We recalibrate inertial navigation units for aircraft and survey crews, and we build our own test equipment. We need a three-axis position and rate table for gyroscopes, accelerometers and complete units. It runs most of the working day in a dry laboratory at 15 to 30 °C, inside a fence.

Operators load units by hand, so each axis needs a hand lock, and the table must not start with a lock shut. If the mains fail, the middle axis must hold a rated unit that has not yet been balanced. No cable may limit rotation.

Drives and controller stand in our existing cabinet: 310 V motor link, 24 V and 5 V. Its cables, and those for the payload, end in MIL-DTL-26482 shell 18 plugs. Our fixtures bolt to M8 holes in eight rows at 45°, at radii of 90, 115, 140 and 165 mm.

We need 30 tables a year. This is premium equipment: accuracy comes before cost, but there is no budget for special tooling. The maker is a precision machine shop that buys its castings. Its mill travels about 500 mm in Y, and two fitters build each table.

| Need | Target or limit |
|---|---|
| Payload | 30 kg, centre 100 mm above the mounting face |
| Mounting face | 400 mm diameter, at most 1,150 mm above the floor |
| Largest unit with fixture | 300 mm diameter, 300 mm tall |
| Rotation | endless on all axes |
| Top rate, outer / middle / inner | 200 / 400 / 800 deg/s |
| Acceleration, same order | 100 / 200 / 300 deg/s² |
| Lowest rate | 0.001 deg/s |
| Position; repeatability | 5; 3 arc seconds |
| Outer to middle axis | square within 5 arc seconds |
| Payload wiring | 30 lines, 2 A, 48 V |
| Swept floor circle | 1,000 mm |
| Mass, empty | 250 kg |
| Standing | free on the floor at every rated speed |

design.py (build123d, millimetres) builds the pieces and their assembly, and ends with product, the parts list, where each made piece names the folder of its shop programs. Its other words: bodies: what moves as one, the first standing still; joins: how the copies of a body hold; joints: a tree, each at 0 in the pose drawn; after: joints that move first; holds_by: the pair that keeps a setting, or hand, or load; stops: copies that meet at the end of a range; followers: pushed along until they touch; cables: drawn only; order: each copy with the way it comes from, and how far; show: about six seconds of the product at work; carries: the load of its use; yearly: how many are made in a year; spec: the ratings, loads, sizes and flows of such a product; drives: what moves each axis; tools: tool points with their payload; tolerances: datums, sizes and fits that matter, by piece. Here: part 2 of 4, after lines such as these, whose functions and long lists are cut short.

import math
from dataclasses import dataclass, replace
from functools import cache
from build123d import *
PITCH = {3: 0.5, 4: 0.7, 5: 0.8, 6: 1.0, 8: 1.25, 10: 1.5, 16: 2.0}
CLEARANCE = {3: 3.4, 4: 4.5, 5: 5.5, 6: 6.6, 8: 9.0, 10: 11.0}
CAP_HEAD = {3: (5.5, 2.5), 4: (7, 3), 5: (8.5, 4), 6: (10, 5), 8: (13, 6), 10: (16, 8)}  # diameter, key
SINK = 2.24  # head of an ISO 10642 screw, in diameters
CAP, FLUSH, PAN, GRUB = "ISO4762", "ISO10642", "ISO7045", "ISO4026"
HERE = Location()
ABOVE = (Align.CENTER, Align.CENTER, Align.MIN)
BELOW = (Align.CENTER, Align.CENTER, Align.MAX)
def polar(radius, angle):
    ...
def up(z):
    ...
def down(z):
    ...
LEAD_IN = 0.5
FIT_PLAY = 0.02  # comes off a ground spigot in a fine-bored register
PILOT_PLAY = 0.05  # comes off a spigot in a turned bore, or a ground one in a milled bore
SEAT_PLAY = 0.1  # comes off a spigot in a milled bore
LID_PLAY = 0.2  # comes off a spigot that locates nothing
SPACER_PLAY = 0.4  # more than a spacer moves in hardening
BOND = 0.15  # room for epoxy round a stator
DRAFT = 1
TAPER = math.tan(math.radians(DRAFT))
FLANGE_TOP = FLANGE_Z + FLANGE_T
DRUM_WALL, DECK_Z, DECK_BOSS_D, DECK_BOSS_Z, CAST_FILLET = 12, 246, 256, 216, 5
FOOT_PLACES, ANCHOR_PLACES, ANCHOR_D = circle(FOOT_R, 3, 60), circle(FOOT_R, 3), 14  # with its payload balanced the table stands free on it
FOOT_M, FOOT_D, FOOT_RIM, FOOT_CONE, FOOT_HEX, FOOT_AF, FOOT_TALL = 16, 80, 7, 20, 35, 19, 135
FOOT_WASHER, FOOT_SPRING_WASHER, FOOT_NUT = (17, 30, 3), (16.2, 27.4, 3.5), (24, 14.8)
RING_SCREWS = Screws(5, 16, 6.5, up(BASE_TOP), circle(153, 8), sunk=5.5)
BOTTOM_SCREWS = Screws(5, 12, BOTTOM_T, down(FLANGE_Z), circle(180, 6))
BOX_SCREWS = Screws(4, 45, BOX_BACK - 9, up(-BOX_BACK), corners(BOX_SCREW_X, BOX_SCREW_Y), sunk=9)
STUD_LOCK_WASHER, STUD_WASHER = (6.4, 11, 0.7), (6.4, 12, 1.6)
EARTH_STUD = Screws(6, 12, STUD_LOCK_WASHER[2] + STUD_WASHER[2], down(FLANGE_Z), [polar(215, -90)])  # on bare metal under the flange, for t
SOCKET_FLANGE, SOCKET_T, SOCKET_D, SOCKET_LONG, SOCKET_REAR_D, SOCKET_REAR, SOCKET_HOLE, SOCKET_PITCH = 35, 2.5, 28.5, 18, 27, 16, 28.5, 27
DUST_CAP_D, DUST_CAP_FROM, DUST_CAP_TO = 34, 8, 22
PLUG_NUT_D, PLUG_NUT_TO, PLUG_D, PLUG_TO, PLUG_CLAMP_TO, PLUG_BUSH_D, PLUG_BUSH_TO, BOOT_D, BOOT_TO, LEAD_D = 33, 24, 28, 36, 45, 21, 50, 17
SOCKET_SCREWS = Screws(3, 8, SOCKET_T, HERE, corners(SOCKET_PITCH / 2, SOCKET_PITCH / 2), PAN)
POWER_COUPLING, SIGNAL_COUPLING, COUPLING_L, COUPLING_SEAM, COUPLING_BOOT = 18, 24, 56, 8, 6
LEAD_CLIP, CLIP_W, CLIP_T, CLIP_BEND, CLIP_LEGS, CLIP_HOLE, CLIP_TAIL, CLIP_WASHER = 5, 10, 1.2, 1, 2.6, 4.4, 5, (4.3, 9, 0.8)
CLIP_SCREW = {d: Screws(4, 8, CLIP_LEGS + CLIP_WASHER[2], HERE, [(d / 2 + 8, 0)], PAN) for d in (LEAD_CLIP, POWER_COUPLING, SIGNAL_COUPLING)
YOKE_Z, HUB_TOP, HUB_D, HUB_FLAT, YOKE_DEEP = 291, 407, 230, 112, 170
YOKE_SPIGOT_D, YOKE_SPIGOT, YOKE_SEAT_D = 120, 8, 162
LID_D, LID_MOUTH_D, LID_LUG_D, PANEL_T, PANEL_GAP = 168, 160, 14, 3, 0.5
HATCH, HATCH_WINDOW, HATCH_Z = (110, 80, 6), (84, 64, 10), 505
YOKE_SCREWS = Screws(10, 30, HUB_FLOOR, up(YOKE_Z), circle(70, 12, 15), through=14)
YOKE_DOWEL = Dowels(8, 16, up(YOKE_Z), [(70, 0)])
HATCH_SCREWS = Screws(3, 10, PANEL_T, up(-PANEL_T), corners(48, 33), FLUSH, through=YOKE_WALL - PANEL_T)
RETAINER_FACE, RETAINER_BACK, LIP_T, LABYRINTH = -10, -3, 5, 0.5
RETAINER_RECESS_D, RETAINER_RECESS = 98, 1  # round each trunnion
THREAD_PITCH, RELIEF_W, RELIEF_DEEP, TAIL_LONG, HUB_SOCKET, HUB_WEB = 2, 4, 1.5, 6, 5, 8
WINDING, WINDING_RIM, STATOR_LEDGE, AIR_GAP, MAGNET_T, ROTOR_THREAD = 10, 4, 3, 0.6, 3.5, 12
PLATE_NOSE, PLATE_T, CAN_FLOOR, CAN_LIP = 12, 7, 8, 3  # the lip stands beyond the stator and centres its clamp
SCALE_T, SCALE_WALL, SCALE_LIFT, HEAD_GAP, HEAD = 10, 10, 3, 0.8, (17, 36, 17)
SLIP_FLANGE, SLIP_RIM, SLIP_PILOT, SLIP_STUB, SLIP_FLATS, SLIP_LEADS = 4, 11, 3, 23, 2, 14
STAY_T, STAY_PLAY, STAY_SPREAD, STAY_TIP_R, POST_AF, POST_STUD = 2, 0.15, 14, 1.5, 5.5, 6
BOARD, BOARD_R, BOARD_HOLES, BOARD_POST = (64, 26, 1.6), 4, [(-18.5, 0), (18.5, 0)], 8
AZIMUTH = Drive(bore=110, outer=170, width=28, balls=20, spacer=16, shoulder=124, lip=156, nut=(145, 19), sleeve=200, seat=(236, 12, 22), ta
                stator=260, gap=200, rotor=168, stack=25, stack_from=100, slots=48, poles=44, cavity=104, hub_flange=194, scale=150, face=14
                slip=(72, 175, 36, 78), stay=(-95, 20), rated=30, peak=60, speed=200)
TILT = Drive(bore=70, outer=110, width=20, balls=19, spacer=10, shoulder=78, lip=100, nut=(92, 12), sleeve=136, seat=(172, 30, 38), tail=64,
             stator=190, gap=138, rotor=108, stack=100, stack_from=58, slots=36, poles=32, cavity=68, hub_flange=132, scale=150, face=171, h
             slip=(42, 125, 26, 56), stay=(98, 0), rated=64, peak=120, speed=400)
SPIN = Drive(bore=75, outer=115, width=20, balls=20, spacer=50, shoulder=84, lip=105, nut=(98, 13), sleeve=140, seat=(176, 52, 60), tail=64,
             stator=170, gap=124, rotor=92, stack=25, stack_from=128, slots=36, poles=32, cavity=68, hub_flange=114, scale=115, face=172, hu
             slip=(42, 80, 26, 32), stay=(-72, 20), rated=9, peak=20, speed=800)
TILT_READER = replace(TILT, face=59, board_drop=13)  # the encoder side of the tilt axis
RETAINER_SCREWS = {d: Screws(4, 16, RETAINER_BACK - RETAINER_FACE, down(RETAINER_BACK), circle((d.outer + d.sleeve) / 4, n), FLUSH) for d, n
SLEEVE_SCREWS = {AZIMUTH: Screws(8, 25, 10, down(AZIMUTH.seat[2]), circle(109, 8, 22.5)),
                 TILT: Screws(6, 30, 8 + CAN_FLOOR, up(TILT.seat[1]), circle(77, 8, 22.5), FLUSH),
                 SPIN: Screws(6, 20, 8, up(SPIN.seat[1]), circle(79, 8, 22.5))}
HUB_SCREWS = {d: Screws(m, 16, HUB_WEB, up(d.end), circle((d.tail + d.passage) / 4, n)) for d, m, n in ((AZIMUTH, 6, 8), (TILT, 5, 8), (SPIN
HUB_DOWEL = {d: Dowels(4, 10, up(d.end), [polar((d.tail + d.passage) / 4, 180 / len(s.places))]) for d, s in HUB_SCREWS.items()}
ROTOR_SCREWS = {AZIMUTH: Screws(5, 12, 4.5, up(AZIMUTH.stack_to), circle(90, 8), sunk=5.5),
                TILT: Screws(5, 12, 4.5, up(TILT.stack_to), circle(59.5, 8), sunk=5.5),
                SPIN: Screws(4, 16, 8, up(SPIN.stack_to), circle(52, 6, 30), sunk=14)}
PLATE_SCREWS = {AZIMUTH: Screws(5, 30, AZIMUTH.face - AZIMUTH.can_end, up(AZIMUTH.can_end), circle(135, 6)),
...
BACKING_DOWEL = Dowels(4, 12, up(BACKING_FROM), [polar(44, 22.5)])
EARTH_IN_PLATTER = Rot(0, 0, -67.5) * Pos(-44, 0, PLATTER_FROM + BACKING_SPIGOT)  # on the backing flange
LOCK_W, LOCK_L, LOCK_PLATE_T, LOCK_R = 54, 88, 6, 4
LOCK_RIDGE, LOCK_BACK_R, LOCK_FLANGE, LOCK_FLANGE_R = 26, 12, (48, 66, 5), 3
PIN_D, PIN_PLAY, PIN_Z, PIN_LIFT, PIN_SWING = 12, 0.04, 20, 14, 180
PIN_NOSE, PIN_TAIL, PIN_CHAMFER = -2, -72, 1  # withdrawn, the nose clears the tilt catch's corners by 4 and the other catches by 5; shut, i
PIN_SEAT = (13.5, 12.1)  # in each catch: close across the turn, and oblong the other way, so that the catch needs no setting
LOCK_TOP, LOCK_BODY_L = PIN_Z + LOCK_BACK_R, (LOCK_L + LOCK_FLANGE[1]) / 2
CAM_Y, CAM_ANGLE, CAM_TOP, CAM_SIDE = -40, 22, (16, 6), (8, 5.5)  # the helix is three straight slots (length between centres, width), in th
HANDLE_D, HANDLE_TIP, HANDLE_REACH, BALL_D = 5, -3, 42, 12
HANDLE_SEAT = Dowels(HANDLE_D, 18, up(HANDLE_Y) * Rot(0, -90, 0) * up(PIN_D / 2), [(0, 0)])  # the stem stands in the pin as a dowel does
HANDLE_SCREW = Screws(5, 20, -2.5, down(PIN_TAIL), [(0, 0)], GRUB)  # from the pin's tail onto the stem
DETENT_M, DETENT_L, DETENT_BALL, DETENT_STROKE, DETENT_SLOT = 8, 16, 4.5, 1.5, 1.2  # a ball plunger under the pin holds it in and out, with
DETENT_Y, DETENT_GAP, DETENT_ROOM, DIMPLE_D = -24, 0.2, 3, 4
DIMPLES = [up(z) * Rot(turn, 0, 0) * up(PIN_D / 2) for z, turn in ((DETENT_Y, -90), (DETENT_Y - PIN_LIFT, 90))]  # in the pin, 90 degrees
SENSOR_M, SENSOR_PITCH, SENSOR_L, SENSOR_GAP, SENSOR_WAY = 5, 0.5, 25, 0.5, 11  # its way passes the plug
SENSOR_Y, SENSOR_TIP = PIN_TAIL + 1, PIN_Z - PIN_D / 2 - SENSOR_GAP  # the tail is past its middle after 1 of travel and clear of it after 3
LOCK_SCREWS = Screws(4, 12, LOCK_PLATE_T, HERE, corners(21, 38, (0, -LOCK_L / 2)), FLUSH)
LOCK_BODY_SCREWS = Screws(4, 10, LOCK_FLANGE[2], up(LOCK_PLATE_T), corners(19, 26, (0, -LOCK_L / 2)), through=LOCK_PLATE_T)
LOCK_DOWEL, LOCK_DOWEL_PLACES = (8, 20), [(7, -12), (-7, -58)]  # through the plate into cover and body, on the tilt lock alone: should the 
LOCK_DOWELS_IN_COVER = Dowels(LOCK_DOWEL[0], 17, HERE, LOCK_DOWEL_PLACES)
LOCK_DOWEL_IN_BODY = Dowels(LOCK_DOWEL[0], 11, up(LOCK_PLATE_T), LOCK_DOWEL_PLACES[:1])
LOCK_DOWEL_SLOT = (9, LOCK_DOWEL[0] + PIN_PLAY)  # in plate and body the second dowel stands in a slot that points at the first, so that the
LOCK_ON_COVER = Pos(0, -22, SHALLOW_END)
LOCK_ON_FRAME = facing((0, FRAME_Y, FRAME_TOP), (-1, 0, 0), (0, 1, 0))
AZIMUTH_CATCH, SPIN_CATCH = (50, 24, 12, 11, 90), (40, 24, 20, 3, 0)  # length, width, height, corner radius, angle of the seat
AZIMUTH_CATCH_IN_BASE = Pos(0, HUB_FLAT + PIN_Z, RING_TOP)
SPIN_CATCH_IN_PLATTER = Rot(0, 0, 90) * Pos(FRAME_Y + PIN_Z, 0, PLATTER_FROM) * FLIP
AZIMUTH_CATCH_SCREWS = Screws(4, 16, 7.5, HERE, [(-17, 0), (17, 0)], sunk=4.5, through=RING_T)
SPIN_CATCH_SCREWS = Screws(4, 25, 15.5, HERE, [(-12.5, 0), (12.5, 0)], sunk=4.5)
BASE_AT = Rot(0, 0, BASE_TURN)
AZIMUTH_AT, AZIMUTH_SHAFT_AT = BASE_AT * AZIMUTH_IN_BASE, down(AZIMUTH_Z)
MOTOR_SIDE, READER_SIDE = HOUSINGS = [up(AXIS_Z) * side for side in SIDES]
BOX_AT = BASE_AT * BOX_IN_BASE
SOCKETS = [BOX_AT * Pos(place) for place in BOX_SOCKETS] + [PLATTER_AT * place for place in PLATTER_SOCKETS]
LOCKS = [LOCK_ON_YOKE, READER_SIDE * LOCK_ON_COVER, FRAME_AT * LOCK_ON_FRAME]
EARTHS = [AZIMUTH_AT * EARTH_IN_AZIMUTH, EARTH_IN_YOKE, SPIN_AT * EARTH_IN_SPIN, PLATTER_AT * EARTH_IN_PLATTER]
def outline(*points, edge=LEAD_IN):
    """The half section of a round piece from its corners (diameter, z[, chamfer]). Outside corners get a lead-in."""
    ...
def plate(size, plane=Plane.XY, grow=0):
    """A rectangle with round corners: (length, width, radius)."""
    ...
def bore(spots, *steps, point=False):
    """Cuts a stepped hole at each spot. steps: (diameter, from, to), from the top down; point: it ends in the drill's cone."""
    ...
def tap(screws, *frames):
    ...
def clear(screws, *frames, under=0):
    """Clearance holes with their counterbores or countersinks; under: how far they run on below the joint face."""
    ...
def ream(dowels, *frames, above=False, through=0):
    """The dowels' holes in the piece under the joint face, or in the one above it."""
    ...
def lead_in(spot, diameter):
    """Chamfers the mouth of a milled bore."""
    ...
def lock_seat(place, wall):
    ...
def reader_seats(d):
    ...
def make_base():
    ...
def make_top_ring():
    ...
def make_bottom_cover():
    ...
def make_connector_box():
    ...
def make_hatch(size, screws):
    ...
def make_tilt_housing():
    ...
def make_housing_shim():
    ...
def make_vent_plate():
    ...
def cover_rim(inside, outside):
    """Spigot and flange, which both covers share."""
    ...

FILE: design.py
def make_long_cover():
    with BuildPart() as cover:
        revolve(outline(*cover_rim(LONG_BORE, LONG_D), (LONG_D, LONG_END, COVER_EDGE), (0, LONG_END), (0, LONG_END - LONG_WALL), (LONG_BORE, LONG_END - LONG_WALL)), Axis.Z)
        clear(COVER_SCREWS)
    return cover.part


def make_shallow_cover():
    recess, register, back = CATCH_RING_D + 2 * PANEL_GAP, BRAKE_D + SEAT_PLAY, SHALLOW_END - SHALLOW_WALL
    with BuildPart() as cover:
        revolve(outline(*cover_rim(SHALLOW_BORE, SHALLOW_D), (SHALLOW_D, SHALLOW_END, COVER_EDGE), (recess, SHALLOW_END), (recess, SHALLOW_END - PANEL_T), (CATCH_RING_BORE, SHALLOW_END - PANEL_T),
                        (CATCH_RING_BORE, back), (register, back), (register, back - BRAKE_SEAT), (SHALLOW_BORE, back - BRAKE_SEAT)), Axis.Z)
        clear(COVER_SCREWS)
        tap(BRAKE_SCREWS, BRAKE_IN_COVER)
        tap(CATCH_RING_SCREWS, up(SHALLOW_END))
        lock_seat(LOCK_ON_COVER, SHALLOW_WALL + BRAKE_SEAT)
        ream(LOCK_DOWELS_IN_COVER, LOCK_ON_COVER)
    return cover.part


def make_catch_ring():
    """Lies flush in the shallow cover, and keeps dust from the brake."""
    with BuildPart() as ring:
        Cylinder(CATCH_RING_D / 2, PANEL_T, align=BELOW)
        bore([HERE], (CATCH_RING_BORE, 0, -PANEL_T))
        clear(CATCH_RING_SCREWS)
    return ring.part


# ---------------------------------------------------------------- middle frame, spin housing and platter

def frame_outline(inset=0, end_inset=0):
    slant = inset * math.tan(math.atan2(FRAME_Y - FRAME_END, FRAME_X - FRAME_FLAT) / 2)
    slope = (FRAME_Y - FRAME_END) / (FRAME_X - FRAME_FLAT)
    flat, side, end = FRAME_FLAT - slant, FRAME_Y - inset, FRAME_X - end_inset
    quarter = [(end, side - (end - flat) * slope), (flat, side)]
    half = quarter + [(-x, y) for x, y in reversed(quarter)]
    with BuildSketch() as shape:
        Polygon(*half, *[(-x, -y) for x, y in half], align=None)
    return shape.sketch


@cache
def frame_room(stock=0):
    """The cored chamber round the bearing boss, through which the cables pass."""
    roof, boss = FRAME_TOP - FRAME_DECK, SPIN_Z - SPIN.seat[1]
    with BuildPart() as room:
        extrude(up(FRAME_BOTTOM + FRAME_DECK) * frame_outline(FRAME_WALL, FRAME_END_WALL), amount=roof - FRAME_BOTTOM - FRAME_DECK, taper=DRAFT)
        revolve(outline((0, boss - stock), (FRAME_BOSS_D - 2 * stock * TAPER, boss - stock), (FRAME_BOSS_D + 2 * (roof - boss) * TAPER, roof), (0, roof), edge=0), Axis.Z, mode=Mode.SUBTRACT)
        fillet(room.edges().filter_by(lambda e: abs(e.center().Z - boss + stock) > 0.01 or e.geom_type != GeomType.CIRCLE).filter_by(
            lambda e: e.geom_type == GeomType.CIRCLE or math.hypot(e.center().X, e.center().Y) > FRAME_BOSS_D / 2 + CAST_FILLET), CAST_FILLET)
    return room.part


def make_middle_frame():
    with BuildPart() as frame:
        extrude(up(FRAME_BOTTOM) * frame_outline(), amount=FRAME_TOP - FRAME_BOTTOM)
        add(frame_room(), mode=Mode.SUBTRACT)
        bore([HERE], (SPIN.sleeve, FRAME_TOP, FRAME_BOTTOM + FRAME_DECK), (FRAME_MOUTH_D, FRAME_BOTTOM + FRAME_DECK, FRAME_BOTTOM))
        lead_in(down(FRAME_BOTTOM), FRAME_MOUTH_D)
        lead_in(SPIN_IN_FRAME * up(SPIN.seat[1]), SPIN.sleeve)
        tap(SLEEVE_SCREWS[SPIN], SPIN_IN_FRAME)
        tap(CASE_SCREWS, SPIN_IN_FRAME)
        for side in SIDES:
            bore([side * up(TRUNNION_SEAT)], (TRUNNION_SPIGOT_D, 0, -FRAME_END_WALL - CAST_FILLET))
            lead_in(side * up(TRUNNION_SEAT), TRUNNION_SPIGOT_D)
        tap(TRUNNION_SCREWS, *SIDES)
        ream(TRUNNION_DOWEL, *SIDES)
        lock_seat(LOCK_ON_FRAME, FRAME_WALL + CAST_FILLET)
        for size, grow, deep in ((FRAME_HATCH, PANEL_GAP, PANEL_T), (FRAME_WINDOW, 0, FRAME_WALL + CAST_FILLET), (FRAME_CLIP_SEAT, 0, FRAME_Y - FRAME_CLIP_Y)):
            extrude(plate(size, Plane(HATCH_IN_FRAME), grow), amount=-deep, mode=Mode.SUBTRACT)
        tap(FRAME_HATCH_SCREWS, HATCH_IN_FRAME)
        for d, at in FRAME_CLIPS:
            tap(CLIP_SCREW[d], at)
    return frame.part


def spin_channel(to=CHANNEL_TO):
    """The cable way beside the spin stator."""
    with BuildSketch() as channel:
        with Locations(Rot(0, 0, SPIN_CHANNEL) * Pos((CHANNEL_FROM + to) / 2, 0)):
            RectangleRounded(to - CHANNEL_FROM, CHANNEL_W, CHANNEL_R)
    return channel.sketch


def make_spin_housing():
    tip, spigot, ledge, step = CASE_FROM - CASE_SPIGOT, FRAME_MOUTH_D - SEAT_PLAY, SPIN.stator - 2 * STATOR_LEDGE, SPIN.face - PLATE_T
    with BuildPart() as housing:
        revolve(outline((ledge, tip), (spigot, tip), (spigot, CASE_FROM), (CASE_FLANGE_D, CASE_FROM), (CASE_FLANGE_D, CASE_FROM + CASE_FLANGE_T), (CASE_D, CASE_FROM + CASE_FLANGE_T), (CASE_D, CASE_TO),
                        (CASE_BORE, CASE_TO), (CASE_BORE, step), (SPIN.stator + BOND, step), (SPIN.stator + BOND, SPIN.stack_from), (ledge, SPIN.stack_from)), Axis.Z)
        extrude(up(tip) * spin_channel(), amount=CASE_TO - tip, mode=Mode.SUBTRACT)
        clear(CASE_SCREWS)
        tap(PLATE_SCREWS[SPIN])
        tap(CASE_LID_SCREWS)
        tap(EARTH_SCREW, EARTH_IN_SPIN)
    return housing.part


def make_spin_lid():
    tip, spigot, floor = CASE_TO - CASE_LID_SPIGOT, CASE_BORE - LID_PLAY, CASE_END - CASE_CAP_T
    with BuildPart() as lid:
        revolve(outline((CASE_CAP_BORE, tip), (spigot, tip), (spigot, CASE_TO), (CASE_LID_D, CASE_TO), (CASE_LID_D, CASE_TO + CASE_LID_T), (CASE_CAP_D, CASE_TO + CASE_LID_T),
                        (CASE_CAP_D, CASE_END, 1), (0, CASE_END), (0, floor), (CASE_CAP_BORE, floor)), Axis.Z)
        clear(CASE_LID_SCREWS)
        clear(WEIGHT_SCREWS)
        clear(COUNTERWEIGHT_HOLES)
    return lid.part


def make_balance_weight():
    top = CASE_END - CASE_CAP_T
    with BuildPart() as weight:
        revolve(outline((WEIGHT_BORE, top - WEIGHT_T), (WEIGHT_D, top - WEIGHT_T), (WEIGHT_D, top), (WEIGHT_BORE, top), edge=1), Axis.Z)
        tap(WEIGHT_SCREWS)
        tap(COUNTERWEIGHT_HOLES)
    return weight.part


def platter_pocket():
    """One of the pockets between the ribs under the platter."""
    with BuildSketch() as pocket:
        Circle(PLATTER_D / 2 - PLATTER_RIM)
        Circle(PLATTER_HUB_D / 2, mode=Mode.SUBTRACT)
        apex = polar(PLATTER_RIB / 2 / math.sin(math.pi / ROWS), 180 / ROWS)
        with Locations(apex):
            Polygon((0, 0), (PLATTER_D, 0), polar(PLATTER_D, 360 / ROWS), align=None, mode=Mode.INTERSECT)
        fillet(pocket.vertices(), POCKET_R)
    return pocket.sketch


def make_platter():
    deep = PLATTER_FACE - PLATTER_SKIN - PLATTER_FROM
    with BuildPart() as platter:
        revolve(outline((0, PLATTER_FACE), (PLATTER_D, PLATTER_FACE), (PLATTER_D, PLATTER_FROM), (BACKING_SPIGOT_D, PLATTER_FROM, LEAD_IN), (BACKING_SPIGOT_D, PLATTER_FROM + deep),
                        (0, PLATTER_FROM + deep), edge=PLATTER_EDGE), Axis.Z)
        with BuildSketch(Plane.XY.offset(PLATTER_FROM)):
            with PolarLocations(0, ROWS):
                add(platter_pocket())
            Rectangle(PLATTER_HUB_D + 2 * LEAD_SLOT, LEAD_SLOT, rotation=180 / ROWS)  # the leads' way to the connectors
        extrude(amount=deep, mode=Mode.SUBTRACT)
        for radius in MARK_RADII:
            revolve(outline((2 * (radius - MARK_DEEP), PLATTER_FACE), (2 * radius, PLATTER_FACE - MARK_DEEP), (2 * (radius + MARK_DEEP), PLATTER_FACE), edge=0), Axis.Z, mode=Mode.SUBTRACT)
        tap(PAYLOAD_HOLES)
        clear(PLATTER_SCREWS)
        ream(PLATTER_DOWEL, above=True)
        bore(PLATTER_SOCKETS, (SOCKET_HOLE, 0, -PLATTER_SKIN))
        tap(SOCKET_SCREWS, *PLATTER_SOCKETS)
        tap(CLIP_SCREW[LEAD_CLIP], *PLATTER_CLIPS)
        tap(SPIN_CATCH_SCREWS, SPIN_CATCH_IN_PLATTER)
    return platter.part


def make_backing_flange():
    spigot, top = BACKING_SPIGOT_D - SEAT_PLAY, PLATTER_FROM + BACKING_SPIGOT
    with BuildPart() as flange:
        revolve(outline((SPINDLE_SPIGOT_D, BACKING_FROM), (BACKING_D, BACKING_FROM), (BACKING_D, PLATTER_FROM), (spigot, PLATTER_FROM), (spigot, top), (SPINDLE_SPIGOT_D, top)), Axis.Z)
        clear(BACKING_SCREWS)
        ream(BACKING_DOWEL, above=True)
        tap(PLATTER_SCREWS)
        ream(PLATTER_DOWEL)
        tap(EARTH_SCREW, EARTH_IN_PLATTER)
    return flange.part


# ---------------------------------------------------------------- shafts, sleeves and hubs of the drives

def journal(d):
    """From the shoulder on: bearing seat, relief, the nut's thread, the hub's spigot and the bore's mouth."""
    root, tail = d.bore - 2 * RELIEF_DEEP, d.tail - PILOT_PLAY
    return ((d.shoulder, 0), (d.bore, 0), (d.bore, d.relief), (root, d.relief), (root, d.thread_start), (d.bore, d.thread_start, 0), (d.bore, d.thread_end, RELIEF_DEEP),
            (tail, d.thread_end), (tail, d.end), (d.passage, d.end))


def make_azimuth_shaft():
    d, spigot, top = AZIMUTH, YOKE_SPIGOT_D - SEAT_PLAY, AZIMUTH_Z - YOKE_Z
    with BuildPart() as shaft:
        revolve(outline((d.passage, top - YOKE_SPIGOT), (spigot, top - YOKE_SPIGOT), (spigot, top), (AZIMUTH_FLANGE_D, top), (AZIMUTH_FLANGE_D, top + YOKE_SCREWS.through),
                        (d.shoulder, top + YOKE_SCREWS.through), *journal(d)), Axis.Z)
        tap(YOKE_SCREWS, AZIMUTH_SHAFT_AT.inverse())
        ream(YOKE_DOWEL, AZIMUTH_SHAFT_AT.inverse())
        tap(EARTH_SCREW, AZIMUTH_SHAFT_AT.inverse() * EARTH_IN_YOKE)
        tap(HUB_SCREWS[d])
        ream(HUB_DOWEL[d])
    return shaft.part


@cache
def make_trunnion():
    d, spigot, back = TILT, TRUNNION_SPIGOT_D - FIT_PLAY, TRUNNION_SEAT + TRUNNION_FLANGE_T
    with BuildPart() as trunnion:
        revolve(outline((d.passage, TRUNNION_SEAT - TRUNNION_SPIGOT), (spigot, TRUNNION_SEAT - TRUNNION_SPIGOT), (spigot, TRUNNION_SEAT), (TRUNNION_FLANGE_D, TRUNNION_SEAT),
                        (TRUNNION_FLANGE_D, back), (d.shoulder, back), *journal(d)), Axis.Z)
        clear(TRUNNION_SCREWS)
        ream(TRUNNION_DOWEL, above=True)
        tap(TILT_CATCH_SCREWS)
        ream(HUB_DOWEL[d])
    return trunnion.part


def make_spindle():
    d, spigot, top = SPIN, SPINDLE_SPIGOT_D - PILOT_PLAY, SPIN_Z - BACKING_FROM
    with BuildPart() as spindle:
        revolve(outline((d.passage, top - SPINDLE_SPIGOT), (spigot, top - SPINDLE_SPIGOT), (spigot, top), (SPINDLE_HEAD_D, top), (SPINDLE_HEAD_D, RETAINER_FACE - 1),
                        (d.shoulder, RETAINER_FACE - 1), *journal(d)), Axis.Z)
        tap(BACKING_SCREWS, down(SPIN_Z).inverse())
        ream(BACKING_DOWEL, down(SPIN_Z).inverse())
        tap(HUB_SCREWS[d])
        ream(HUB_DOWEL[d])
    return spindle.part


def end_float(d):
    """The tilt pairs have room at both ends: shims fill it on the motor side, and the other pair floats."""
    return SHIM_T if d is TILT else 0


def make_sleeve(d):
    outside, (flange, seat_from, seat_to), end = d.sleeve - PILOT_PLAY, d.seat, d.pair + LIP_T
    with BuildPart() as sleeve:
        revolve(outline((d.outer, RETAINER_BACK, 1), (outside, RETAINER_BACK), (outside, seat_from), (flange, seat_from), (flange, seat_to), (outside, seat_to), (outside, end),
                        (d.lip, end), (d.lip, d.pair + end_float(d)), (d.outer, d.pair + end_float(d))), Axis.Z)
        clear(replace(SLEEVE_SCREWS[d], grip=seat_to - seat_from, kind=CAP))
        tap(RETAINER_SCREWS[d])
        if d is AZIMUTH:
            tap(CAN_SCREWS)
    return sleeve.part


def make_retainer(d):
    """Clamps the outer rings, and closes the bearings by a labyrinth gap."""
    inside, nose, outside = d.shoulder + 2 * LABYRINTH, d.outer - PILOT_PLAY, d.sleeve - LABYRINTH
    floor = RETAINER_FACE + RETAINER_RECESS
    mouth = [(inside, floor), (RETAINER_RECESS_D, floor), (RETAINER_RECESS_D, RETAINER_FACE)] if d is TILT else [(inside, RETAINER_FACE)]
    with BuildPart() as retainer:
        revolve(outline(*mouth, (outside, RETAINER_FACE), (outside, RETAINER_BACK), (nose, RETAINER_BACK), (nose, -end_float(d)), (d.lip, -end_float(d)),
                        (d.lip, RETAINER_BACK), (inside, RETAINER_BACK)), Axis.Z)
        clear(RETAINER_SCREWS[d])
    return retainer.part


def make_inner_spacer(d):
    with BuildPart() as spacer:
        revolve(outline((d.bore + SPACER_PLAY, 0), (d.shoulder + 2, 0), (d.shoulder + 2, d.spacer), (d.bore + SPACER_PLAY, d.spacer)), Axis.Z)
    return spacer.part


def make_outer_spacer(d):
    with BuildPart() as spacer:
        revolve(outline((d.lip, 0), (d.outer - SPACER_PLAY, 0), (d.outer - SPACER_PLAY, d.spacer), (d.lip, d.spacer)), Axis.Z)
    return spacer.part


def hub_socket(d):
    """The web, and the socket on the shaft's end."""
    return (d.passage, d.end + HUB_WEB), (d.passage, d.end), (d.tail, d.end), (d.tail, d.end - HUB_SOCKET)


def scale_seat(d):
    pilot = d.scale - 2 * SCALE_WALL - PILOT_PLAY
    return (pilot, d.scale_from), (pilot, d.scale_from + SCALE_T), (d.cavity, d.scale_from + SCALE_T)


def make_rotor_hub(d):
    """Carries the rotor, the encoder ring and the slip ring on the shaft's end."""
    body, back = d.rotor - PILOT_PLAY, d.stack_to + ROTOR_SCREWS[d].grip + ROTOR_SCREWS[d].sunk
    recess = d.cavity + 2 * (SLIP_RIM + 1)
    rear = {AZIMUTH: [(d.scale - 2, back), (d.scale - 2, d.scale_from), *scale_seat(d)], TILT: [(recess, back), (recess, d.hub_end), (d.cavity, d.hub_end)], SPIN: scale_seat(d)}[d]
    with BuildPart() as hub:
        revolve(outline((d.cavity, d.end + HUB_WEB), *hub_socket(d), (body, d.end - HUB_SOCKET), (body, d.stack_to), (d.hub_flange, d.stack_to), (d.hub_flange, back), *rear), Axis.Z)
        clear(HUB_SCREWS[d])
        ream(HUB_DOWEL[d], above=True)
        clear(ROTOR_SCREWS[d])
        tap(SLIP_SCREWS[d])
        if d in READERS:
            tap(SCALE_SCREWS[d])
    return hub.part

def make_encoder_hub():
    """Reaches back over the lock nut with the encoder ring, which leaves the cover to the brake."""
    d = TILT_READER
    pilot, rim = d.scale - 2 * SCALE_WALL - PILOT_PLAY, d.scale_from - SCALE_FLANGE
    with BuildPart() as hub:
        revolve(outline(*hub_socket(d), (READER_HUB_BORE, d.end - HUB_SOCKET), (READER_HUB_BORE, rim), (d.scale - 2, rim), (d.scale - 2, d.scale_from), (pilot, d.scale_from), (pilot, d.end + HUB_WEB)), Axis.Z)
        clear(HUB_SCREWS[TILT])
        ream(HUB_DOWEL[TILT], above=True)
        ream(TILT_CATCH_DOWEL)
        tap(SCALE_SCREWS[d])
    return hub.part


def stator_seat(d, floor):
    ledge = d.stator - 2 * STATOR_LEDGE
    return (d.stator + BOND, d.can_end), (d.stator + BOND, d.stack_from), (ledge, d.stack_from), (ledge, floor)


def stator_nose(d, shoulder):
    """Stands in the stator's seat, and bears on the stator."""
    nose = d.stator + BOND - SEAT_PLAY
    return (d.stator - 2 * STATOR_LEDGE, d.stack_to), (nose, d.stack_to), (nose, shoulder)


def make_azimuth_motor_can():
    d, seat = AZIMUTH, AZIMUTH.pair + LIP_T
    with BuildPart() as can:
        revolve(outline((d.sleeve, seat - AZIMUTH_CAN_SOCKET), (AZIMUTH_CAN_D, seat - AZIMUTH_CAN_SOCKET), (AZIMUTH_CAN_D, d.can_end), *stator_seat(d, seat + CAN_FLOOR),
                        (AZIMUTH_CAN_BORE, seat + CAN_FLOOR), (AZIMUTH_CAN_BORE, seat), (d.sleeve, seat)), Axis.Z)
        clear(CAN_SCREWS)
        tap(PLATE_SCREWS[d])
        ream(PLATE_DOWEL)
    return can.part


def cable_slot():
    """Runs from the tilt can's floor out through its mouth and the clamp."""
    return plate((TILT_SLOT_W, TILT.face, TILT_SLOT_R), Plane((0, -TILT_CAN_D / 2, TILT.seat[2] + CAN_FLOOR + TILT.face / 2), (1, 0, 0), (0, -1, 0)))


def make_tilt_motor_can():
    d, seat = TILT, TILT.seat[2]
    with BuildPart() as can:
        revolve(outline((d.sleeve, seat), (TILT_CAN_D, seat), (TILT_CAN_D, d.can_end), *stator_seat(d, seat + CAN_FLOOR), (d.sleeve, seat + CAN_FLOOR)), Axis.Z)
        extrude(cable_slot(), amount=-TILT_SLOT_W / 2, mode=Mode.SUBTRACT)
        clear(SLEEVE_SCREWS[d])
        tap(PLATE_SCREWS[d])
    return can.part


def make_stator_clamp():
    d = TILT
    with BuildPart() as clamp:
        revolve(outline(*stator_nose(d, d.can_end), (TILT_CAN_D, d.can_end), (TILT_CAN_D, d.face), (d.stator - 2 * STATOR_LEDGE, d.face)), Axis.Z)
        extrude(cable_slot(), amount=-TILT_SLOT_W / 2, mode=Mode.SUBTRACT)
        clear(PLATE_SCREWS[d])
        tap(STAY_SCREWS[d])
    return clamp.part


def make_head_carrier():
    d, seat = TILT_READER, TILT.seat[2]
    with BuildPart() as carrier:
        revolve(outline((d.sleeve, seat), (CARRIER_D, seat), (CARRIER_D, d.face), (CARRIER_BORE, d.face), (CARRIER_BORE, seat + CAN_FLOOR), (d.sleeve, seat + CAN_FLOOR)), Axis.Z)
        with Locations((0, CARRIER_FLAT, d.face - d.board_drop)):
            Box(CARRIER_D, CARRIER_D, d.board_drop, align=(Align.CENTER, Align.MIN, Align.MIN), mode=Mode.SUBTRACT)  # room for the board
        clear(SLEEVE_SCREWS[TILT])
        reader_seats(d)
    return carrier.part


def make_azimuth_head_plate():
    """Clamps the stator, and carries read heads, board and stay."""
    d, floor = AZIMUTH, AZIMUTH.face - PLATE_T
    ledge, inside = d.stator - 2 * STATOR_LEDGE, d.scale + 4
    with BuildPart() as carrier:
        revolve(outline(*stator_nose(d, d.can_end), (AZIMUTH_CAN_D, d.can_end), (AZIMUTH_CAN_D, d.face), (inside, d.face), (inside, floor), (ledge, floor)), Axis.Z)
        with Locations(Rot(0, 0, AZIMUTH_NOTCH) * Pos(d.stator / 2, 0, floor)):
            Box(2 * AZIMUTH_NOTCH_W, AZIMUTH_NOTCH_W, PLATE_NOSE, align=BELOW, mode=Mode.SUBTRACT)
        clear(PLATE_SCREWS[d])
        reader_seats(d)
        tap(STAY_POSTS[d])
        tap(BASE_EARTH_SCREW, EARTH_IN_AZIMUTH)
        ream(PLATE_DOWEL, above=True)
    return carrier.part


def make_spin_head_plate():
    d, floor = SPIN, SPIN.face - PLATE_T
    ledge, outside = d.stator - 2 * STATOR_LEDGE, CASE_BORE - LABYRINTH
    with BuildPart() as carrier:
        revolve(outline(*stator_nose(d, floor), (outside, floor), (outside, d.face), (SPIN_PLATE_BORE, d.face), (SPIN_PLATE_BORE, floor), (ledge, floor)), Axis.Z)
        extrude(up(d.stack_to) * spin_channel(CASE_D / 2), amount=d.face - d.stack_to, mode=Mode.SUBTRACT)
        clear(PLATE_SCREWS[d])
        reader_seats(d)
        tap(STAY_POSTS[d])
    return carrier.part


def stub_flats(d, play=0):
    with BuildSketch() as shape:
        Circle(d.slip[2] / 2 + play)
        Rectangle(d.slip[2] - 2 * SLIP_FLATS + 2 * play, 2 * d.slip[2], mode=Mode.INTERSECT)
    return shape.sketch


def make_stay(d):
    """A fork that goes in under the slip ring's leads, holds its stub still by the flats, and leaves it free to float."""
    mouth = -math.copysign(d.slip[2] / 2, d.stay[0])
    with BuildPart() as stay:
        with BuildSketch() as fork:
            Circle(d.slip[2] / 2 + 6)
            with Locations((0, d.stay[0] / 2)):
                Rectangle(d.slip[2] - 6, abs(d.stay[0]))
            with Locations((0, d.stay[0])):
                SlotCenterToCenter(2 * STAY_SPREAD, 10)
            add(stub_flats(d, STAY_PLAY), mode=Mode.SUBTRACT)
            with Locations((0, mouth)):
                Rectangle(d.slip[2] - 2 * SLIP_FLATS + 2 * STAY_PLAY, d.slip[2], mode=Mode.SUBTRACT)
            fillet(fork.vertices().group_by(Axis.Y, reverse=mouth > 0)[0], STAY_TIP_R)
        extrude(amount=STAY_T)
        clear(replace(STAY_SCREWS[d], face=HERE))
    return stay.part


@cache
def make_feedback_board():
    """Gathers the two read heads and the lock switch of one axis, and fuses and filters their 5 V."""
    with BuildPart() as board:
        extrude(plate((*BOARD[:2], BOARD_R)), amount=BOARD[2])
        bore([Pos(place) for place in BOARD_HOLES], (3.2, BOARD[2], 0))
    return board.part


# ---------------------------------------------------------------- hand locks

def dowel_slot():
    """Takes the second dowel, which only keeps the lock from turning about the first."""
    (x0, y0), (x1, y1) = LOCK_DOWEL_PLACES
    with BuildSketch() as slot:
        with Locations((x1, y1)):
            SlotOverall(*LOCK_DOWEL_SLOT, rotation=math.degrees(math.atan2(y0 - y1, x0 - x1)))
    return slot.sketch


@cache
def make_lock_plate():
    with BuildPart() as base:
        extrude(plate((LOCK_W, LOCK_L, LOCK_R), Plane(Pos(0, -LOCK_L / 2))), amount=LOCK_PLATE_T)
        chamfer(base.faces().sort_by(Axis.Z)[-1].edges(), LEAD_IN)
        clear(LOCK_SCREWS)
        tap(LOCK_BODY_SCREWS)
        ream(LOCK_DOWEL_IN_BODY, through=LOCK_PLATE_T)
        extrude(dowel_slot(), amount=LOCK_PLATE_T, mode=Mode.SUBTRACT)
        bore([Pos(0, SENSOR_Y)], (SENSOR_WAY, LOCK_PLATE_T, 0))
        bore([Pos(0, DETENT_Y)], (CLEARANCE[DETENT_M], LOCK_PLATE_T, 0))
    return base.part


def lock_footprint():
    with BuildSketch() as shape:
        with Locations((0, -LOCK_L / 2)):
            Rectangle(*LOCK_FLANGE[:2])
        Rectangle(LOCK_RIDGE, LOCK_L / 2, align=(Align.CENTER, Align.MAX))
        fillet(shape.vertices().filter_by(lambda v: v.Y < -1), LOCK_FLANGE_R)
    return shape.sketch


def back_slot():
    """The middle of the helix that lifts the pin as the handle swings across; it is cut down to the stem's underside."""
    with BuildSketch(Plane.XY.offset(PIN_Z - HANDLE_D / 2)) as slot:
        with Locations((0, CAM_Y)):
            SlotCenterToCenter(*CAM_TOP, rotation=CAM_ANGLE)
    return slot.sketch


def flank_slot(side):
    """An end of the helix, in which the stem comes to rest lying flat."""
    long, wide = CAM_SIDE
    with BuildSketch(Plane((0, CAM_Y + side * PIN_LIFT / 2, PIN_Z), (0, 0, 1), (side, 0, 0))) as slot:
        with Locations(polar((long + wide - HANDLE_D) / 2, CAM_ANGLE)):
            SlotCenterToCenter(long, wide, rotation=CAM_ANGLE)
    return slot.sketch


@cache
def make_lock_body():
    with BuildPart() as body:
        with Locations((0, -LOCK_BODY_L / 2, LOCK_PLATE_T)):
            Box(LOCK_RIDGE, LOCK_BODY_L, LOCK_TOP - LOCK_PLATE_T, align=ABOVE)
        fillet(body.edges().filter_by(Axis.Y).group_by(Axis.Z)[-1], LOCK_BACK_R)
        extrude(up(LOCK_PLATE_T) * lock_footprint(), amount=LOCK_FLANGE[2])
        bore([up(PIN_Z) * Rot(-90, 0, 0)], (PIN_D, 0, -LOCK_BODY_L))
        for slot in (back_slot(), flank_slot(1), flank_slot(-1)):
            extrude(slot, amount=LOCK_RIDGE, mode=Mode.SUBTRACT)
        clear(LOCK_BODY_SCREWS)
        ream(LOCK_DOWEL_IN_BODY, above=True)
        extrude(up(LOCK_PLATE_T) * dowel_slot(), amount=LOCK_DOWEL_IN_BODY.reamed, mode=Mode.SUBTRACT)
        for y, m in ((SENSOR_Y, SENSOR_M), (DETENT_Y, DETENT_M)):
            bore([Pos(0, y)], (m, PIN_Z, LOCK_PLATE_T))
    return body.part


@cache
def make_lock_pin():
    outside = PIN_D - PIN_PLAY
    with BuildPart() as pin:
        revolve(outline((0, PIN_NOSE), (outside, PIN_NOSE, PIN_CHAMFER), (outside, PIN_TAIL), (0, PIN_TAIL)), Axis.Z)
        with Locations(*DIMPLES):
            Cone(0, DIMPLE_D / 2, DIMPLE_D / 2, align=BELOW, mode=Mode.SUBTRACT)
        ream(HANDLE_SEAT)
        tap(HANDLE_SCREW)
    return pin.part


@cache
def make_lock_handle():
    stem = HANDLE_D - PIN_PLAY
    with BuildPart() as handle:
        revolve(outline((0, HANDLE_TIP), (stem, HANDLE_TIP, LEAD_IN), (stem, HANDLE_REACH), (0, HANDLE_REACH), edge=0), Axis.Z)
        with Locations(up(HANDLE_REACH)):
            Sphere(BALL_D / 2)
    return handle.part


def pin_seat(plane, angle=0):
    with BuildSketch(plane) as seat:
        SlotOverall(*PIN_SEAT, rotation=angle)
    return seat.sketch


def make_catch(size, screws):
    with BuildPart() as catch:
        extrude(plate((size[0], size[1], size[3])), amount=size[2])
        extrude(pin_seat(Plane.XY, size[4]), amount=size[2], mode=Mode.SUBTRACT)
        chamfer(catch.faces().sort_by(Axis.Z)[-1].inner_wires()[0].edges(), LEAD_IN)
        clear(screws)
    return catch.part


def tilt_seat(side):
    return pin_seat(Plane((0, side * TILT_CATCH / 2, SHALLOW_END + PIN_Z), (0, 0, 1), (0, side, 0)))


def key_outline(plane=Plane.XY):
    with BuildSketch(plane) as shape:
        SlotOverall(*KEY[:2])
    return shape.sketch


def make_tilt_catch():
    """Stands on the encoder hub, carries the brake's rotor, and goes out through the shallow cover; it takes the pin with the platter up or down."""
    seat, pilot, shaft = TILT.end + HUB_WEB, TILT.passage - PILOT_PLAY, TILT_CATCH_D - PILOT_PLAY
    with BuildPart() as catch:
        revolve(outline((0, seat - TILT_CATCH_PILOT), (pilot, seat - TILT_CATCH_PILOT), (pilot, seat), (TILT.cavity, seat), (TILT.cavity, seat + HUB_WEB), (shaft, seat + HUB_WEB),
                        (shaft, TILT_CATCH_TO), (0, TILT_CATCH_TO)), Axis.Z)
        with Locations(up(TILT_CATCH_FROM)):
            with PolarLocations(TILT_CATCH, 4):
                Box(TILT_CATCH, TILT_CATCH, TILT_CATCH, align=ABOVE, mode=Mode.SUBTRACT)
        for side in (1, -1):
            extrude(tilt_seat(side), amount=-TILT_SEAT_DEEP, mode=Mode.SUBTRACT)
        extrude(key_outline(Plane(KEY_IN_CATCH)), amount=KEY[2], mode=Mode.SUBTRACT)
        clear(TILT_CATCH_SCREWS)
        ream(TILT_CATCH_DOWEL, above=True)
    return catch.part


# ---------------------------------------------------------------- bought parts

@cache
def make_screw(kind, m, length):
    head, key = CAP_HEAD[m]
    shank = [(m, -length + 0.6 * PITCH[m]), (m - 1.2 * PITCH[m], -length), (0, -length)]
    top = {CAP: m, PAN: 0.8 * m}.get(kind, 0)
    crown = {CAP: [(head, m, 0.1 * m), (head, 0), (m, 0)], FLUSH: [(SINK * m, 0), (m, (1 - SINK) * m / 2)], PAN: [(1.1 * m, top), (1.86 * m, 0.4 * m), (1.86 * m, 0), (m, 0)]}.get(kind, [(m, 0)])
    with BuildPart() as screw:
        revolve(outline((0, top), *crown, *shank, edge=0), Axis.Z)
        with BuildSketch(Plane.XY.offset(top)):
            if kind == PAN:
                Rectangle(m, 0.25 * m)
                Rectangle(0.25 * m, m)
            else:
                RegularPolygon({CAP: key, FLUSH: 0.63 * m, GRUB: m / 2}[kind] / 2, 6, major_radius=False)
        extrude(amount=-0.45 * m, mode=Mode.SUBTRACT)
    return screw.part


@cache
def make_dowel(d, length):
    with BuildPart() as dowel:
        revolve(outline((0, 0), (d, 0), (d, length), (0, length), edge=d / 10), Axis.Z)
    return dowel.part


@cache
def make_hard_dowel(d, length):
    lead = d / 5
    with BuildPart() as dowel:
        revolve(outline((0, 0), (d - 2 * lead * math.tan(math.radians(15)), 0), (d, lead), (d, length), (0, length), edge=0), Axis.Z)
        fillet(dowel.edges().sort_by(Axis.Z)[-1], 0.08 * d)
    return dowel.part


@cache
def make_washer(inside, outside, thick):
    with BuildPart() as washer:
        revolve(outline((inside, 0), (outside, 0), (outside, thick), (inside, thick), edge=0), Axis.Z)
    return washer.part


@cache
def make_foot_nut():
    flats, tall = FOOT_NUT
    with BuildPart() as nut:
        revolve(outline((FOOT_M, 0, 0), (1.2 * flats, 0), (1.2 * flats, tall), (FOOT_M, tall, 0), edge=0.1 * flats), Axis.Z)
        with BuildSketch():
            RegularPolygon(flats / 2, 6, major_radius=False)
        extrude(amount=tall, mode=Mode.INTERSECT)
    return nut.part


@cache
def make_foot():
    with BuildPart() as foot:
        revolve(outline((0, 0), (FOOT_D, 0, 1), (FOOT_D, FOOT_RIM), (FOOT_D / 3, FOOT_CONE), (FOOT_M, FOOT_CONE), (FOOT_M, FOOT_TALL, 1.5), (0, FOOT_TALL), edge=0), Axis.Z)
        with BuildSketch(Plane.XY.offset(FOOT_HEX)):
            RegularPolygon(FOOT_AF / 2, 6, major_radius=False)
        extrude(amount=FOOT_CONE + 5 - FOOT_HEX)
    return foot.part


def bearing_ring(d, inside, outside):
    pitch, ball = (d.bore + d.outer) / 2, 0.6 * (d.outer - d.bore) / 2
    with BuildPart() as ring:
        revolve(outline((inside, 0), (outside, 0), (outside, d.width), (inside, d.width), edge=1), Axis.Z)
        with Locations(up(d.width / 2)):
            Torus(pitch / 2, 0.52 * ball, mode=Mode.SUBTRACT)
    return ring.part


@cache
def make_inner_ring(d):
    return bearing_ring(d, d.bore, d.bore + 0.33 * (d.outer - d.bore))


@cache
def make_outer_ring(d):
    return bearing_ring(d, d.outer - 0.33 * (d.outer - d.bore), d.outer)


@cache
def make_balls(d):
    pitch, ball = (d.bore + d.outer) / 2, 0.6 * (d.outer - d.bore) / 2
    with BuildPart() as balls:
        revolve(outline((pitch - 0.3 * ball, (d.width - 1.2 * ball) / 2), (pitch + 0.3 * ball, (d.width - 1.2 * ball) / 2), (pitch + 0.3 * ball, (d.width + 1.2 * ball) / 2),
                        (pitch - 0.3 * ball, (d.width + 1.2 * ball) / 2), edge=0), Axis.Z)  # the cage
        with Locations(up(d.width / 2)):
            with PolarLocations(pitch / 2, d.balls, 180 / d.balls):
                Sphere(ball / 2, rotation=(0, 90, 0))
    return balls.part


@cache
def make_lock_nut(d):
    outside, tall = d.nut
    with BuildPart() as nut:
        revolve(outline((d.bore, 0), (outside, 0, (outside - d.shoulder) / 2 - 3), (outside, tall), (d.bore, tall)), Axis.Z)
        with PolarLocations(outside / 2, 4):
            Box(7, 8, 3 * tall, mode=Mode.SUBTRACT)
    return nut.part


def make_stator(d):
    with BuildPart() as stator:
        revolve(outline((d.gap, 0, 0), (d.stator, 0), (d.stator, d.stack), (d.gap, d.stack, 0)), Axis.Z)
        with PolarLocations(d.gap / 2, d.slots):
            Box(4, 2, d.stack, align=ABOVE, mode=Mode.SUBTRACT)  # slot mouths
    return stator.part


def make_windings(d):
    inside, outside = d.gap + 5, d.stator - 2 * WINDING_RIM
    with BuildPart() as windings:
        for seat, way in ((0, -1), (d.stack, 1)):
            revolve(outline((inside, seat, 0), (outside, seat, 0), (outside, seat + way * WINDING), (inside, seat + way * WINDING), edge=2), Axis.Z)
            with Locations(up(seat + way * WINDING)):
                with PolarLocations((inside + outside) / 4, d.slots):
                    Box((outside - inside) / 2 + 2, 1.5, WINDING, mode=Mode.SUBTRACT)  # between the coils
    return windings.part


def make_rotor(d):
    outside = d.gap - 2 * AIR_GAP
    with BuildPart() as rotor:
        revolve(outline((d.rotor, 0), (outside, 0), (outside, d.stack), (d.rotor, d.stack)), Axis.Z)
        with PolarLocations(outside / 2, d.poles):
            Box(MAGNET_T, 1, d.stack, align=ABOVE, mode=Mode.SUBTRACT)  # between the magnets
        bore(ROTOR_SCREWS[d].spots(up(-d.stack_from)), (ROTOR_SCREWS[d].m, 0, -ROTOR_THREAD))
    return rotor.part


def make_scale(d):
    with BuildPart() as ring:
        revolve(outline((d.scale - 2 * SCALE_WALL, 0), (d.scale, 0), (d.scale, SCALE_T), (d.scale - 2 * SCALE_WALL, SCALE_T)), Axis.Z)
        clear(SCALE_SCREWS[d], up(-d.scale_from))
    return ring.part


@cache
def make_read_head():
    with BuildPart() as head:
        Box(*HEAD, align=(Align.MIN, Align.CENTER, Align.MIN))
        chamfer(head.edges().filter_by(Axis.Z), 1.5)
        bore([Pos(place) for place in HEAD_HOLES], (6, HEAD[2], HEAD_GRIP), (CLEARANCE[3], HEAD_GRIP, 0))
    return head.part


def make_slip_ring(d):
    barrel, long, _, _ = d.slip
    pilot, flange = d.cavity - SEAT_PLAY, d.cavity + 2 * SLIP_RIM
    with BuildPart() as body:
        revolve(outline((0, -long), (barrel, -long), (barrel, -SLIP_PILOT), (pilot, -SLIP_PILOT), (pilot, 0), (flange, 0), (flange, SLIP_FLANGE), (0, SLIP_FLANGE)), Axis.Z)
        clear(SLIP_SCREWS[d], up(-d.hub_end))
    return body.part


def make_slip_stub(d):
    with BuildPart() as stub:
        extrude(stub_flats(d), amount=SLIP_STUB)
        chamfer(stub.faces().sort_by(Axis.Z)[-1].edges(), 1)
    return stub.part


def make_brake():
    """Friction flange, spacer sleeves, and the magnet with its springs and armature."""
    armature, mouth = BRAKE_FLANGE + BRAKE_DISC_T + 2 * BRAKE_GAP, BRAKE_HUB_D + 2
    with BuildPart() as brake:
        revolve(outline((mouth, 0), (BRAKE_D, 0), (BRAKE_D, BRAKE_FLANGE), (mouth, BRAKE_FLANGE)), Axis.Z)
        with Locations(*BRAKE_SCREWS.spots(lift=BRAKE_FLANGE)):
            Cylinder(BRAKE_SLEEVE / 2, armature - BRAKE_FLANGE, align=ABOVE)
        revolve(outline((BRAKE_BORE, armature), (BRAKE_D, armature), (BRAKE_D, BRAKE_L, 2), (BRAKE_BORE, BRAKE_L)), Axis.Z)
        clear(BRAKE_SCREWS)
    return brake.part


def make_brake_rotor():
    near, end = BRAKE_FLANGE + BRAKE_GAP, BRAKE_HUB_FROM + BRAKE_HUB_L
    with BuildPart() as rotor:
        revolve(outline((TILT_CATCH_D, BRAKE_HUB_FROM), (BRAKE_HUB_D, BRAKE_HUB_FROM), (BRAKE_HUB_D, near), (BRAKE_DISC_D, near), (BRAKE_DISC_D, near + BRAKE_DISC_T),
                        (BRAKE_HUB_D, near + BRAKE_DISC_T), (BRAKE_HUB_D, end), (TILT_CATCH_D, end, 1)), Axis.Z)
        Box(TILT_CATCH_D / 2 + KEYWAY_DEEP, KEY[1], end, align=(Align.MIN, Align.CENTER, Align.MIN), mode=Mode.SUBTRACT)
    return rotor.part


def make_key():
    with BuildPart() as key:
        extrude(key_outline(), amount=KEY[2])
        chamfer(key.edges().filter_by(Plane.XY), 0.4)
    return key.part


@cache
def make_post(length):
    with BuildPart() as post:
        with BuildSketch():
            RegularPolygon(POST_AF / 2, 6, major_radius=False)
        extrude(amount=length)
        Cylinder(1.5, POST_STUD, align=BELOW)
        bore([up(length)], (3, 0, -POST_STUD))
    return post.part


@cache
def make_header(size):
    with BuildPart() as header:
        Box(*size, align=ABOVE)
        chamfer(header.faces().sort_by(Axis.Z)[-1].edges(), LEAD_IN)
    return header.part


@cache
def make_socket():
    with BuildPart() as socket:
        extrude(plate((SOCKET_FLANGE, SOCKET_FLANGE, 4)), amount=SOCKET_T)
        revolve(outline((0, -SOCKET_REAR), (SOCKET_REAR_D, -SOCKET_REAR), (SOCKET_REAR_D, 1), (SOCKET_D, 1), (SOCKET_D, SOCKET_LONG), (SOCKET_D - 4, SOCKET_LONG),
                        (SOCKET_D - 4, DUST_CAP_FROM), (0, DUST_CAP_FROM)), Axis.Z)
        clear(SOCKET_SCREWS)
    return socket.part


@cache
def make_dust_cap():
    with BuildPart() as cap:
        revolve(outline((SOCKET_D, DUST_CAP_FROM), (DUST_CAP_D, DUST_CAP_FROM), (DUST_CAP_D, DUST_CAP_TO, 0), (7, DUST_CAP_TO), (7, DUST_CAP_TO + 2), (0, DUST_CAP_TO + 2),
                        (0, SOCKET_LONG), (SOCKET_D, SOCKET_LONG)), Axis.Z)
        fillet(cap.edges().filter_by(GeomType.CIRCLE).filter_by(lambda e: e.radius > SOCKET_D / 2).sort_by(Axis.Z)[-1], 2.5)
    return cap.part


@cache
def make_plug():
    with BuildPart() as plug:
        revolve(outline((SOCKET_D, DUST_CAP_FROM), (PLUG_NUT_D, DUST_CAP_FROM), (PLUG_NUT_D, PLUG_NUT_TO, 1.5), (PLUG_D, PLUG_NUT_TO), (PLUG_D, PLUG_TO, 1.5), (PLUG_BUSH_D + 2, PLUG_TO),
                        (PLUG_BUSH_D + 2, PLUG_CLAMP_TO), (0, PLUG_CLAMP_TO), (0, SOCKET_LONG), (SOCKET_D, SOCKET_LONG)), Axis.Z)
        with Locations(up(PLUG_CLAMP_TO - 4)):
            Box(PLUG_NUT_D - 2, 6, 7)  # the cable clamp's ears and screws
            with GridLocations(PLUG_NUT_D - 7, 0, 2, 1):
                Cylinder(2.5, 12, rotation=(90, 0, 0))
    return plug.part


@cache
def make_plug_sleeve(inside, outside, start, end):
    with BuildPart() as sleeve:
        revolve(outline((inside, start), (outside, start), (outside, end), (inside, end), edge=0.3), Axis.Z)
    return sleeve.part


@cache
def make_coupling(d):
    """Socket and plug, mated and drawn as one"""
    end, boot = COUPLING_L / 2, d - 4
    with BuildPart() as coupling:
        revolve(outline((0, -end), (boot, -end), (d, COUPLING_BOOT - end), (d, COUPLING_SEAM), (boot, COUPLING_SEAM), (boot, COUPLING_SEAM + 1), (d, COUPLING_SEAM + 1), (d, end - COUPLING_BOOT),
                        (boot, end), (0, end), edge=0), Axis.Z)
    return coupling.part


@cache
def make_cable_clip(d):
    """The cable runs along y, and the legs lie toward +x."""
    (screw_x, _), = CLIP_SCREW[d].places
    loop, bend, middle, upper = (d + CLIP_T) / 2, CLIP_BEND + CLIP_T / 2, d / 2 + CLIP_T, CLIP_LEGS - CLIP_T / 2
    fall = math.degrees(math.asin((middle - upper - bend) / (loop + bend)))
    knee, end = polar(loop + bend, fall)[0], screw_x + CLIP_TAIL
    with BuildPart() as clip:
        with BuildLine(Plane.XZ) as path:
            Line((end, CLIP_T / 2), (0, CLIP_T / 2))
            CenterArc((0, middle), loop, -90, -270 - fall)
            CenterArc((knee, upper + bend), bend, 180 - fall, 90 + fall)
            Line((knee, upper), (end, upper))
        with BuildSketch(Plane((end, 0, CLIP_T / 2), (0, 1, 0), (-1, 0, 0))):
            Rectangle(CLIP_W, CLIP_T)
        sweep(path=path.line)
        bore(CLIP_SCREW[d].spots(), (CLIP_HOLE, CLIP_LEGS, 0))
        fillet(clip.edges().filter_by(Axis.Z).group_by(Axis.X)[-1], 0.4 * CLIP_W)
    return clip.part


@cache
def make_earth_lug():
    (hole, wide, thick), (barrel, start, end) = EARTH_LUG, EARTH_BARREL
    with BuildPart() as lug:
        with BuildSketch():
            Circle(wide / 2)
            with Locations((wide / 4, 0)):
                Rectangle(wide / 2 + 0.2, wide)
            Circle(hole / 2, mode=Mode.SUBTRACT)
        extrude(amount=thick)
        for x, across, tall, corner in ((wide / 2, wide, thick, 0.2 * thick), (start, barrel, barrel, barrel / 2 - 0.02)):  # the flat palm opens into the tube
            with BuildSketch(Plane.YZ.offset(x)):
                with Locations((0, tall / 2)):
                    RectangleRounded(across, tall, corner)
        loft()
        with Locations(Pos(start, 0, barrel / 2) * Rot(0, 90, 0)):
            Cylinder(barrel / 2, end - start, align=ABOVE)
            Cylinder(EARTH_WIRE / 2, end - start, align=ABOVE, mode=Mode.SUBTRACT)
        with Locations((start + EARTH_WIRE / 2, 0, barrel)):
            Cylinder(EARTH_SIGHT / 2, barrel, mode=Mode.SUBTRACT)  # shows that the wire is home
    return lug.part


@cache
def make_detent():
    """The plunger's threaded sleeve, its nose on z = 0."""
    room, lip = DETENT_BALL + 0.1, 0.25
    with BuildPart() as sleeve:
        revolve(outline((0, -DETENT_L), (DETENT_M, -DETENT_L, 0.6), (DETENT_M, 0, 0.6), (DETENT_BALL, 0), (DETENT_BALL, -lip), (room, -lip), (room, -0.6 * DETENT_L), (0, -0.6 * DETENT_L), edge=0), Axis.Z)
        with Locations(up(-DETENT_L)):
            Box(DETENT_M, DETENT_SLOT, 1.5, align=ABOVE, mode=Mode.SUBTRACT)
    return sleeve.part


@cache
def make_detent_ball():
    with BuildPart() as ball:
        Sphere(DETENT_BALL / 2)
    return ball.part


@cache
def make_lock_switch():
    with BuildPart() as switch:
        revolve(outline((0, 0), (SENSOR_M, 0), (SENSOR_M, -SENSOR_L), (0, -SENSOR_L), edge=0.3), Axis.Z)
    return switch.part


def screwed(screws, *frames):
    return [spot * make_screw(screws.kind, screws.m, screws.length) for frame in frames for spot in screws.spots(frame, screws.grip)]


def dowelled(dowels, *frames):
    return [spot * make_dowel(dowels.d, dowels.length) for frame in frames for spot in dowels.spots(frame, -dowels.length / 2)]


def paired(d, ring, *frames):
    return [frame * up(z) * ring(d) for frame in frames for z in (0, d.pair - d.width)]


def heads(d, frame):
    return [frame * Rot(0, 0, a) * Pos(d.head_x, 0, d.face) * make_read_head() for a in (0, 180)]


def shim():
    return make_washer(SHIM_BORE, TILT.outer - 0.2, SHIM_T)


if __name__ == "__main__":
    feet = [BASE_AT * Pos(place) for place in FOOT_PLACES]
    stud, = EARTH_STUD.spots(BASE_AT)
    bush, boot = make_plug_sleeve(LEAD_D, PLUG_BUSH_D, PLUG_CLAMP_TO, PLUG_BUSH_TO), make_plug_sleeve(LEAD_D, BOOT_D, PLUG_BUSH_TO, BOOT_TO)
    vents = [housing * VENT_IN_HOUSING for housing in HOUSINGS]
    pins = [lock * up(PIN_Z) * Rot(-90, 0, 0) for lock in LOCKS]
    housing, housing_shim, hatch, vent = make_tilt_housing(), make_housing_shim(), make_hatch(HATCH, HATCH_SCREWS), make_vent_plate()
    sleeve, retainer, inner_spacer, outer_spacer = make_sleeve(TILT), make_retainer(TILT), make_inner_spacer(TILT), make_outer_spacer(TILT)
    assembly = Compound(children=[
        BASE_AT * make_base(),  # Base-1
        BASE_AT * make_top_ring(),  # Top ring-1
        *screwed(RING_SCREWS, BASE_AT),  # Top ring screw
        BASE_AT * make_bottom_cover(),  # Bottom cover-1
        *screwed(BOTTOM_SCREWS, BASE_AT),  # Bottom cover screw
        stud * make_washer(*STUD_LOCK_WASHER),  # Earth stud lock washer-1
        stud * up(STUD_LOCK_WASHER[2]) * make_washer(*STUD_WASHER),  # Earth stud washer-1
        *screwed(EARTH_STUD, BASE_AT),  # Earth stud
        *[at * make_foot() for at in feet],  # Levelling foot
        *[at * up(FLANGE_TOP) * make_washer(*FOOT_WASHER) for at in feet],  # Foot washer
        *[at * up(FLANGE_TOP + FOOT_WASHER[2]) * make_washer(*FOOT_SPRING_WASHER) for at in feet],  # Foot spring washer
        *[at * up(FLANGE_TOP + FOOT_WASHER[2] + FOOT_SPRING_WASHER[2]) * make_foot_nut() for at in feet],  # Foot nut

        BOX_AT * make_connector_box(),  # Connector box-1
        *screwed(BOX_SCREWS, BOX_AT),  # Box screw
        SOCKETS[0] * make_socket(),  # Power connector-1
        SOCKETS[1] * make_socket(),  # Feedback connector-1
        SOCKETS[2] * make_socket(),  # Payload connector X-1
        SOCKETS[3] * make_socket(),  # Payload connector Y-1
        SOCKETS[4] * make_socket(),  # Platter connector X-1
        SOCKETS[5] * make_socket(),  # Platter connector Y-1
        *screwed(SOCKET_SCREWS, *SOCKETS),  # Connector screw
        SOCKETS[0] * make_plug(),  # Power plug-1
        SOCKETS[0] * bush,  # Power plug bush-1
        SOCKETS[0] * boot,  # Power plug boot-1
        SOCKETS[1] * make_plug(),  # Feedback plug-1
        SOCKETS[1] * bush,  # Feedback plug bush-1
        SOCKETS[1] * boot,  # Feedback plug boot-1
        *[at * make_dust_cap() for at in SOCKETS[2:]],  # Dust cap
        BASE_AT * AZIMUTH_CATCH_IN_BASE * make_catch(AZIMUTH_CATCH, AZIMUTH_CATCH_SCREWS),  # Azimuth catch-1
        *screwed(AZIMUTH_CATCH_SCREWS, BASE_AT * AZIMUTH_CATCH_IN_BASE),  # Azimuth catch screw

        AZIMUTH_AT * make_sleeve(AZIMUTH),  # Azimuth sleeve-1
        *screwed(SLEEVE_SCREWS[AZIMUTH], AZIMUTH_AT),  # Azimuth sleeve screw
        AZIMUTH_AT * make_retainer(AZIMUTH),  # Azimuth retainer-1
        *screwed(RETAINER_SCREWS[AZIMUTH], AZIMUTH_AT),  # Azimuth retainer screw
        *paired(AZIMUTH, make_outer_ring, AZIMUTH_AT),  # Azimuth bearing outer ring
        *paired(AZIMUTH, make_balls, AZIMUTH_SHAFT_AT),  # Azimuth bearing balls
        *paired(AZIMUTH, make_inner_ring, AZIMUTH_SHAFT_AT),  # Azimuth bearing inner ring
        AZIMUTH_AT * up(AZIMUTH.width) * make_outer_spacer(AZIMUTH),  # Azimuth outer spacer-1
        AZIMUTH_SHAFT_AT * up(AZIMUTH.width) * make_inner_spacer(AZIMUTH),  # Azimuth inner spacer-1
        AZIMUTH_SHAFT_AT * make_azimuth_shaft(),  # Azimuth shaft-1
        AZIMUTH_SHAFT_AT * up(AZIMUTH.pair) * make_lock_nut(AZIMUTH),  # Azimuth lock nut-1
        AZIMUTH_AT * make_azimuth_motor_can(),  # Azimuth motor can-1
        *screwed(CAN_SCREWS, AZIMUTH_AT),  # Azimuth can screw
        AZIMUTH_AT * up(AZIMUTH.stack_from) * make_stator(AZIMUTH),  # Azimuth stator-1
        AZIMUTH_AT * up(AZIMUTH.stack_from) * make_windings(AZIMUTH),  # Azimuth windings-1
        AZIMUTH_SHAFT_AT * up(AZIMUTH.stack_from) * make_rotor(AZIMUTH),  # Azimuth rotor-1
        AZIMUTH_SHAFT_AT * make_rotor_hub(AZIMUTH),  # Azimuth rotor hub-1
        *dowelled(HUB_DOWEL[AZIMUTH], AZIMUTH_SHAFT_AT),  # Azimuth hub dowel
        *screwed(HUB_SCREWS[AZIMUTH], AZIMUTH_SHAFT_AT),  # Azimuth hub screw
        *screwed(ROTOR_SCREWS[AZIMUTH], AZIMUTH_SHAFT_AT),  # Azimuth rotor screw
        AZIMUTH_AT * make_azimuth_head_plate(),  # Azimuth head plate-1
        *dowelled(PLATE_DOWEL, AZIMUTH_AT),  # Head plate dowel
        *screwed(PLATE_SCREWS[AZIMUTH], AZIMUTH_AT),  # Azimuth clamp screw
        *[at * make_earth_lug() for at in EARTHS],  # Earth lug
        *[at * up(EARTH_LUG[2]) * make_washer(*EARTH_WASHER) for at in EARTHS],  # Earth lock washer
        *screwed(EARTH_SCREW, *EARTHS),  # Earth screw
        AZIMUTH_SHAFT_AT * up(AZIMUTH.scale_from) * make_scale(AZIMUTH),  # Azimuth encoder ring-1
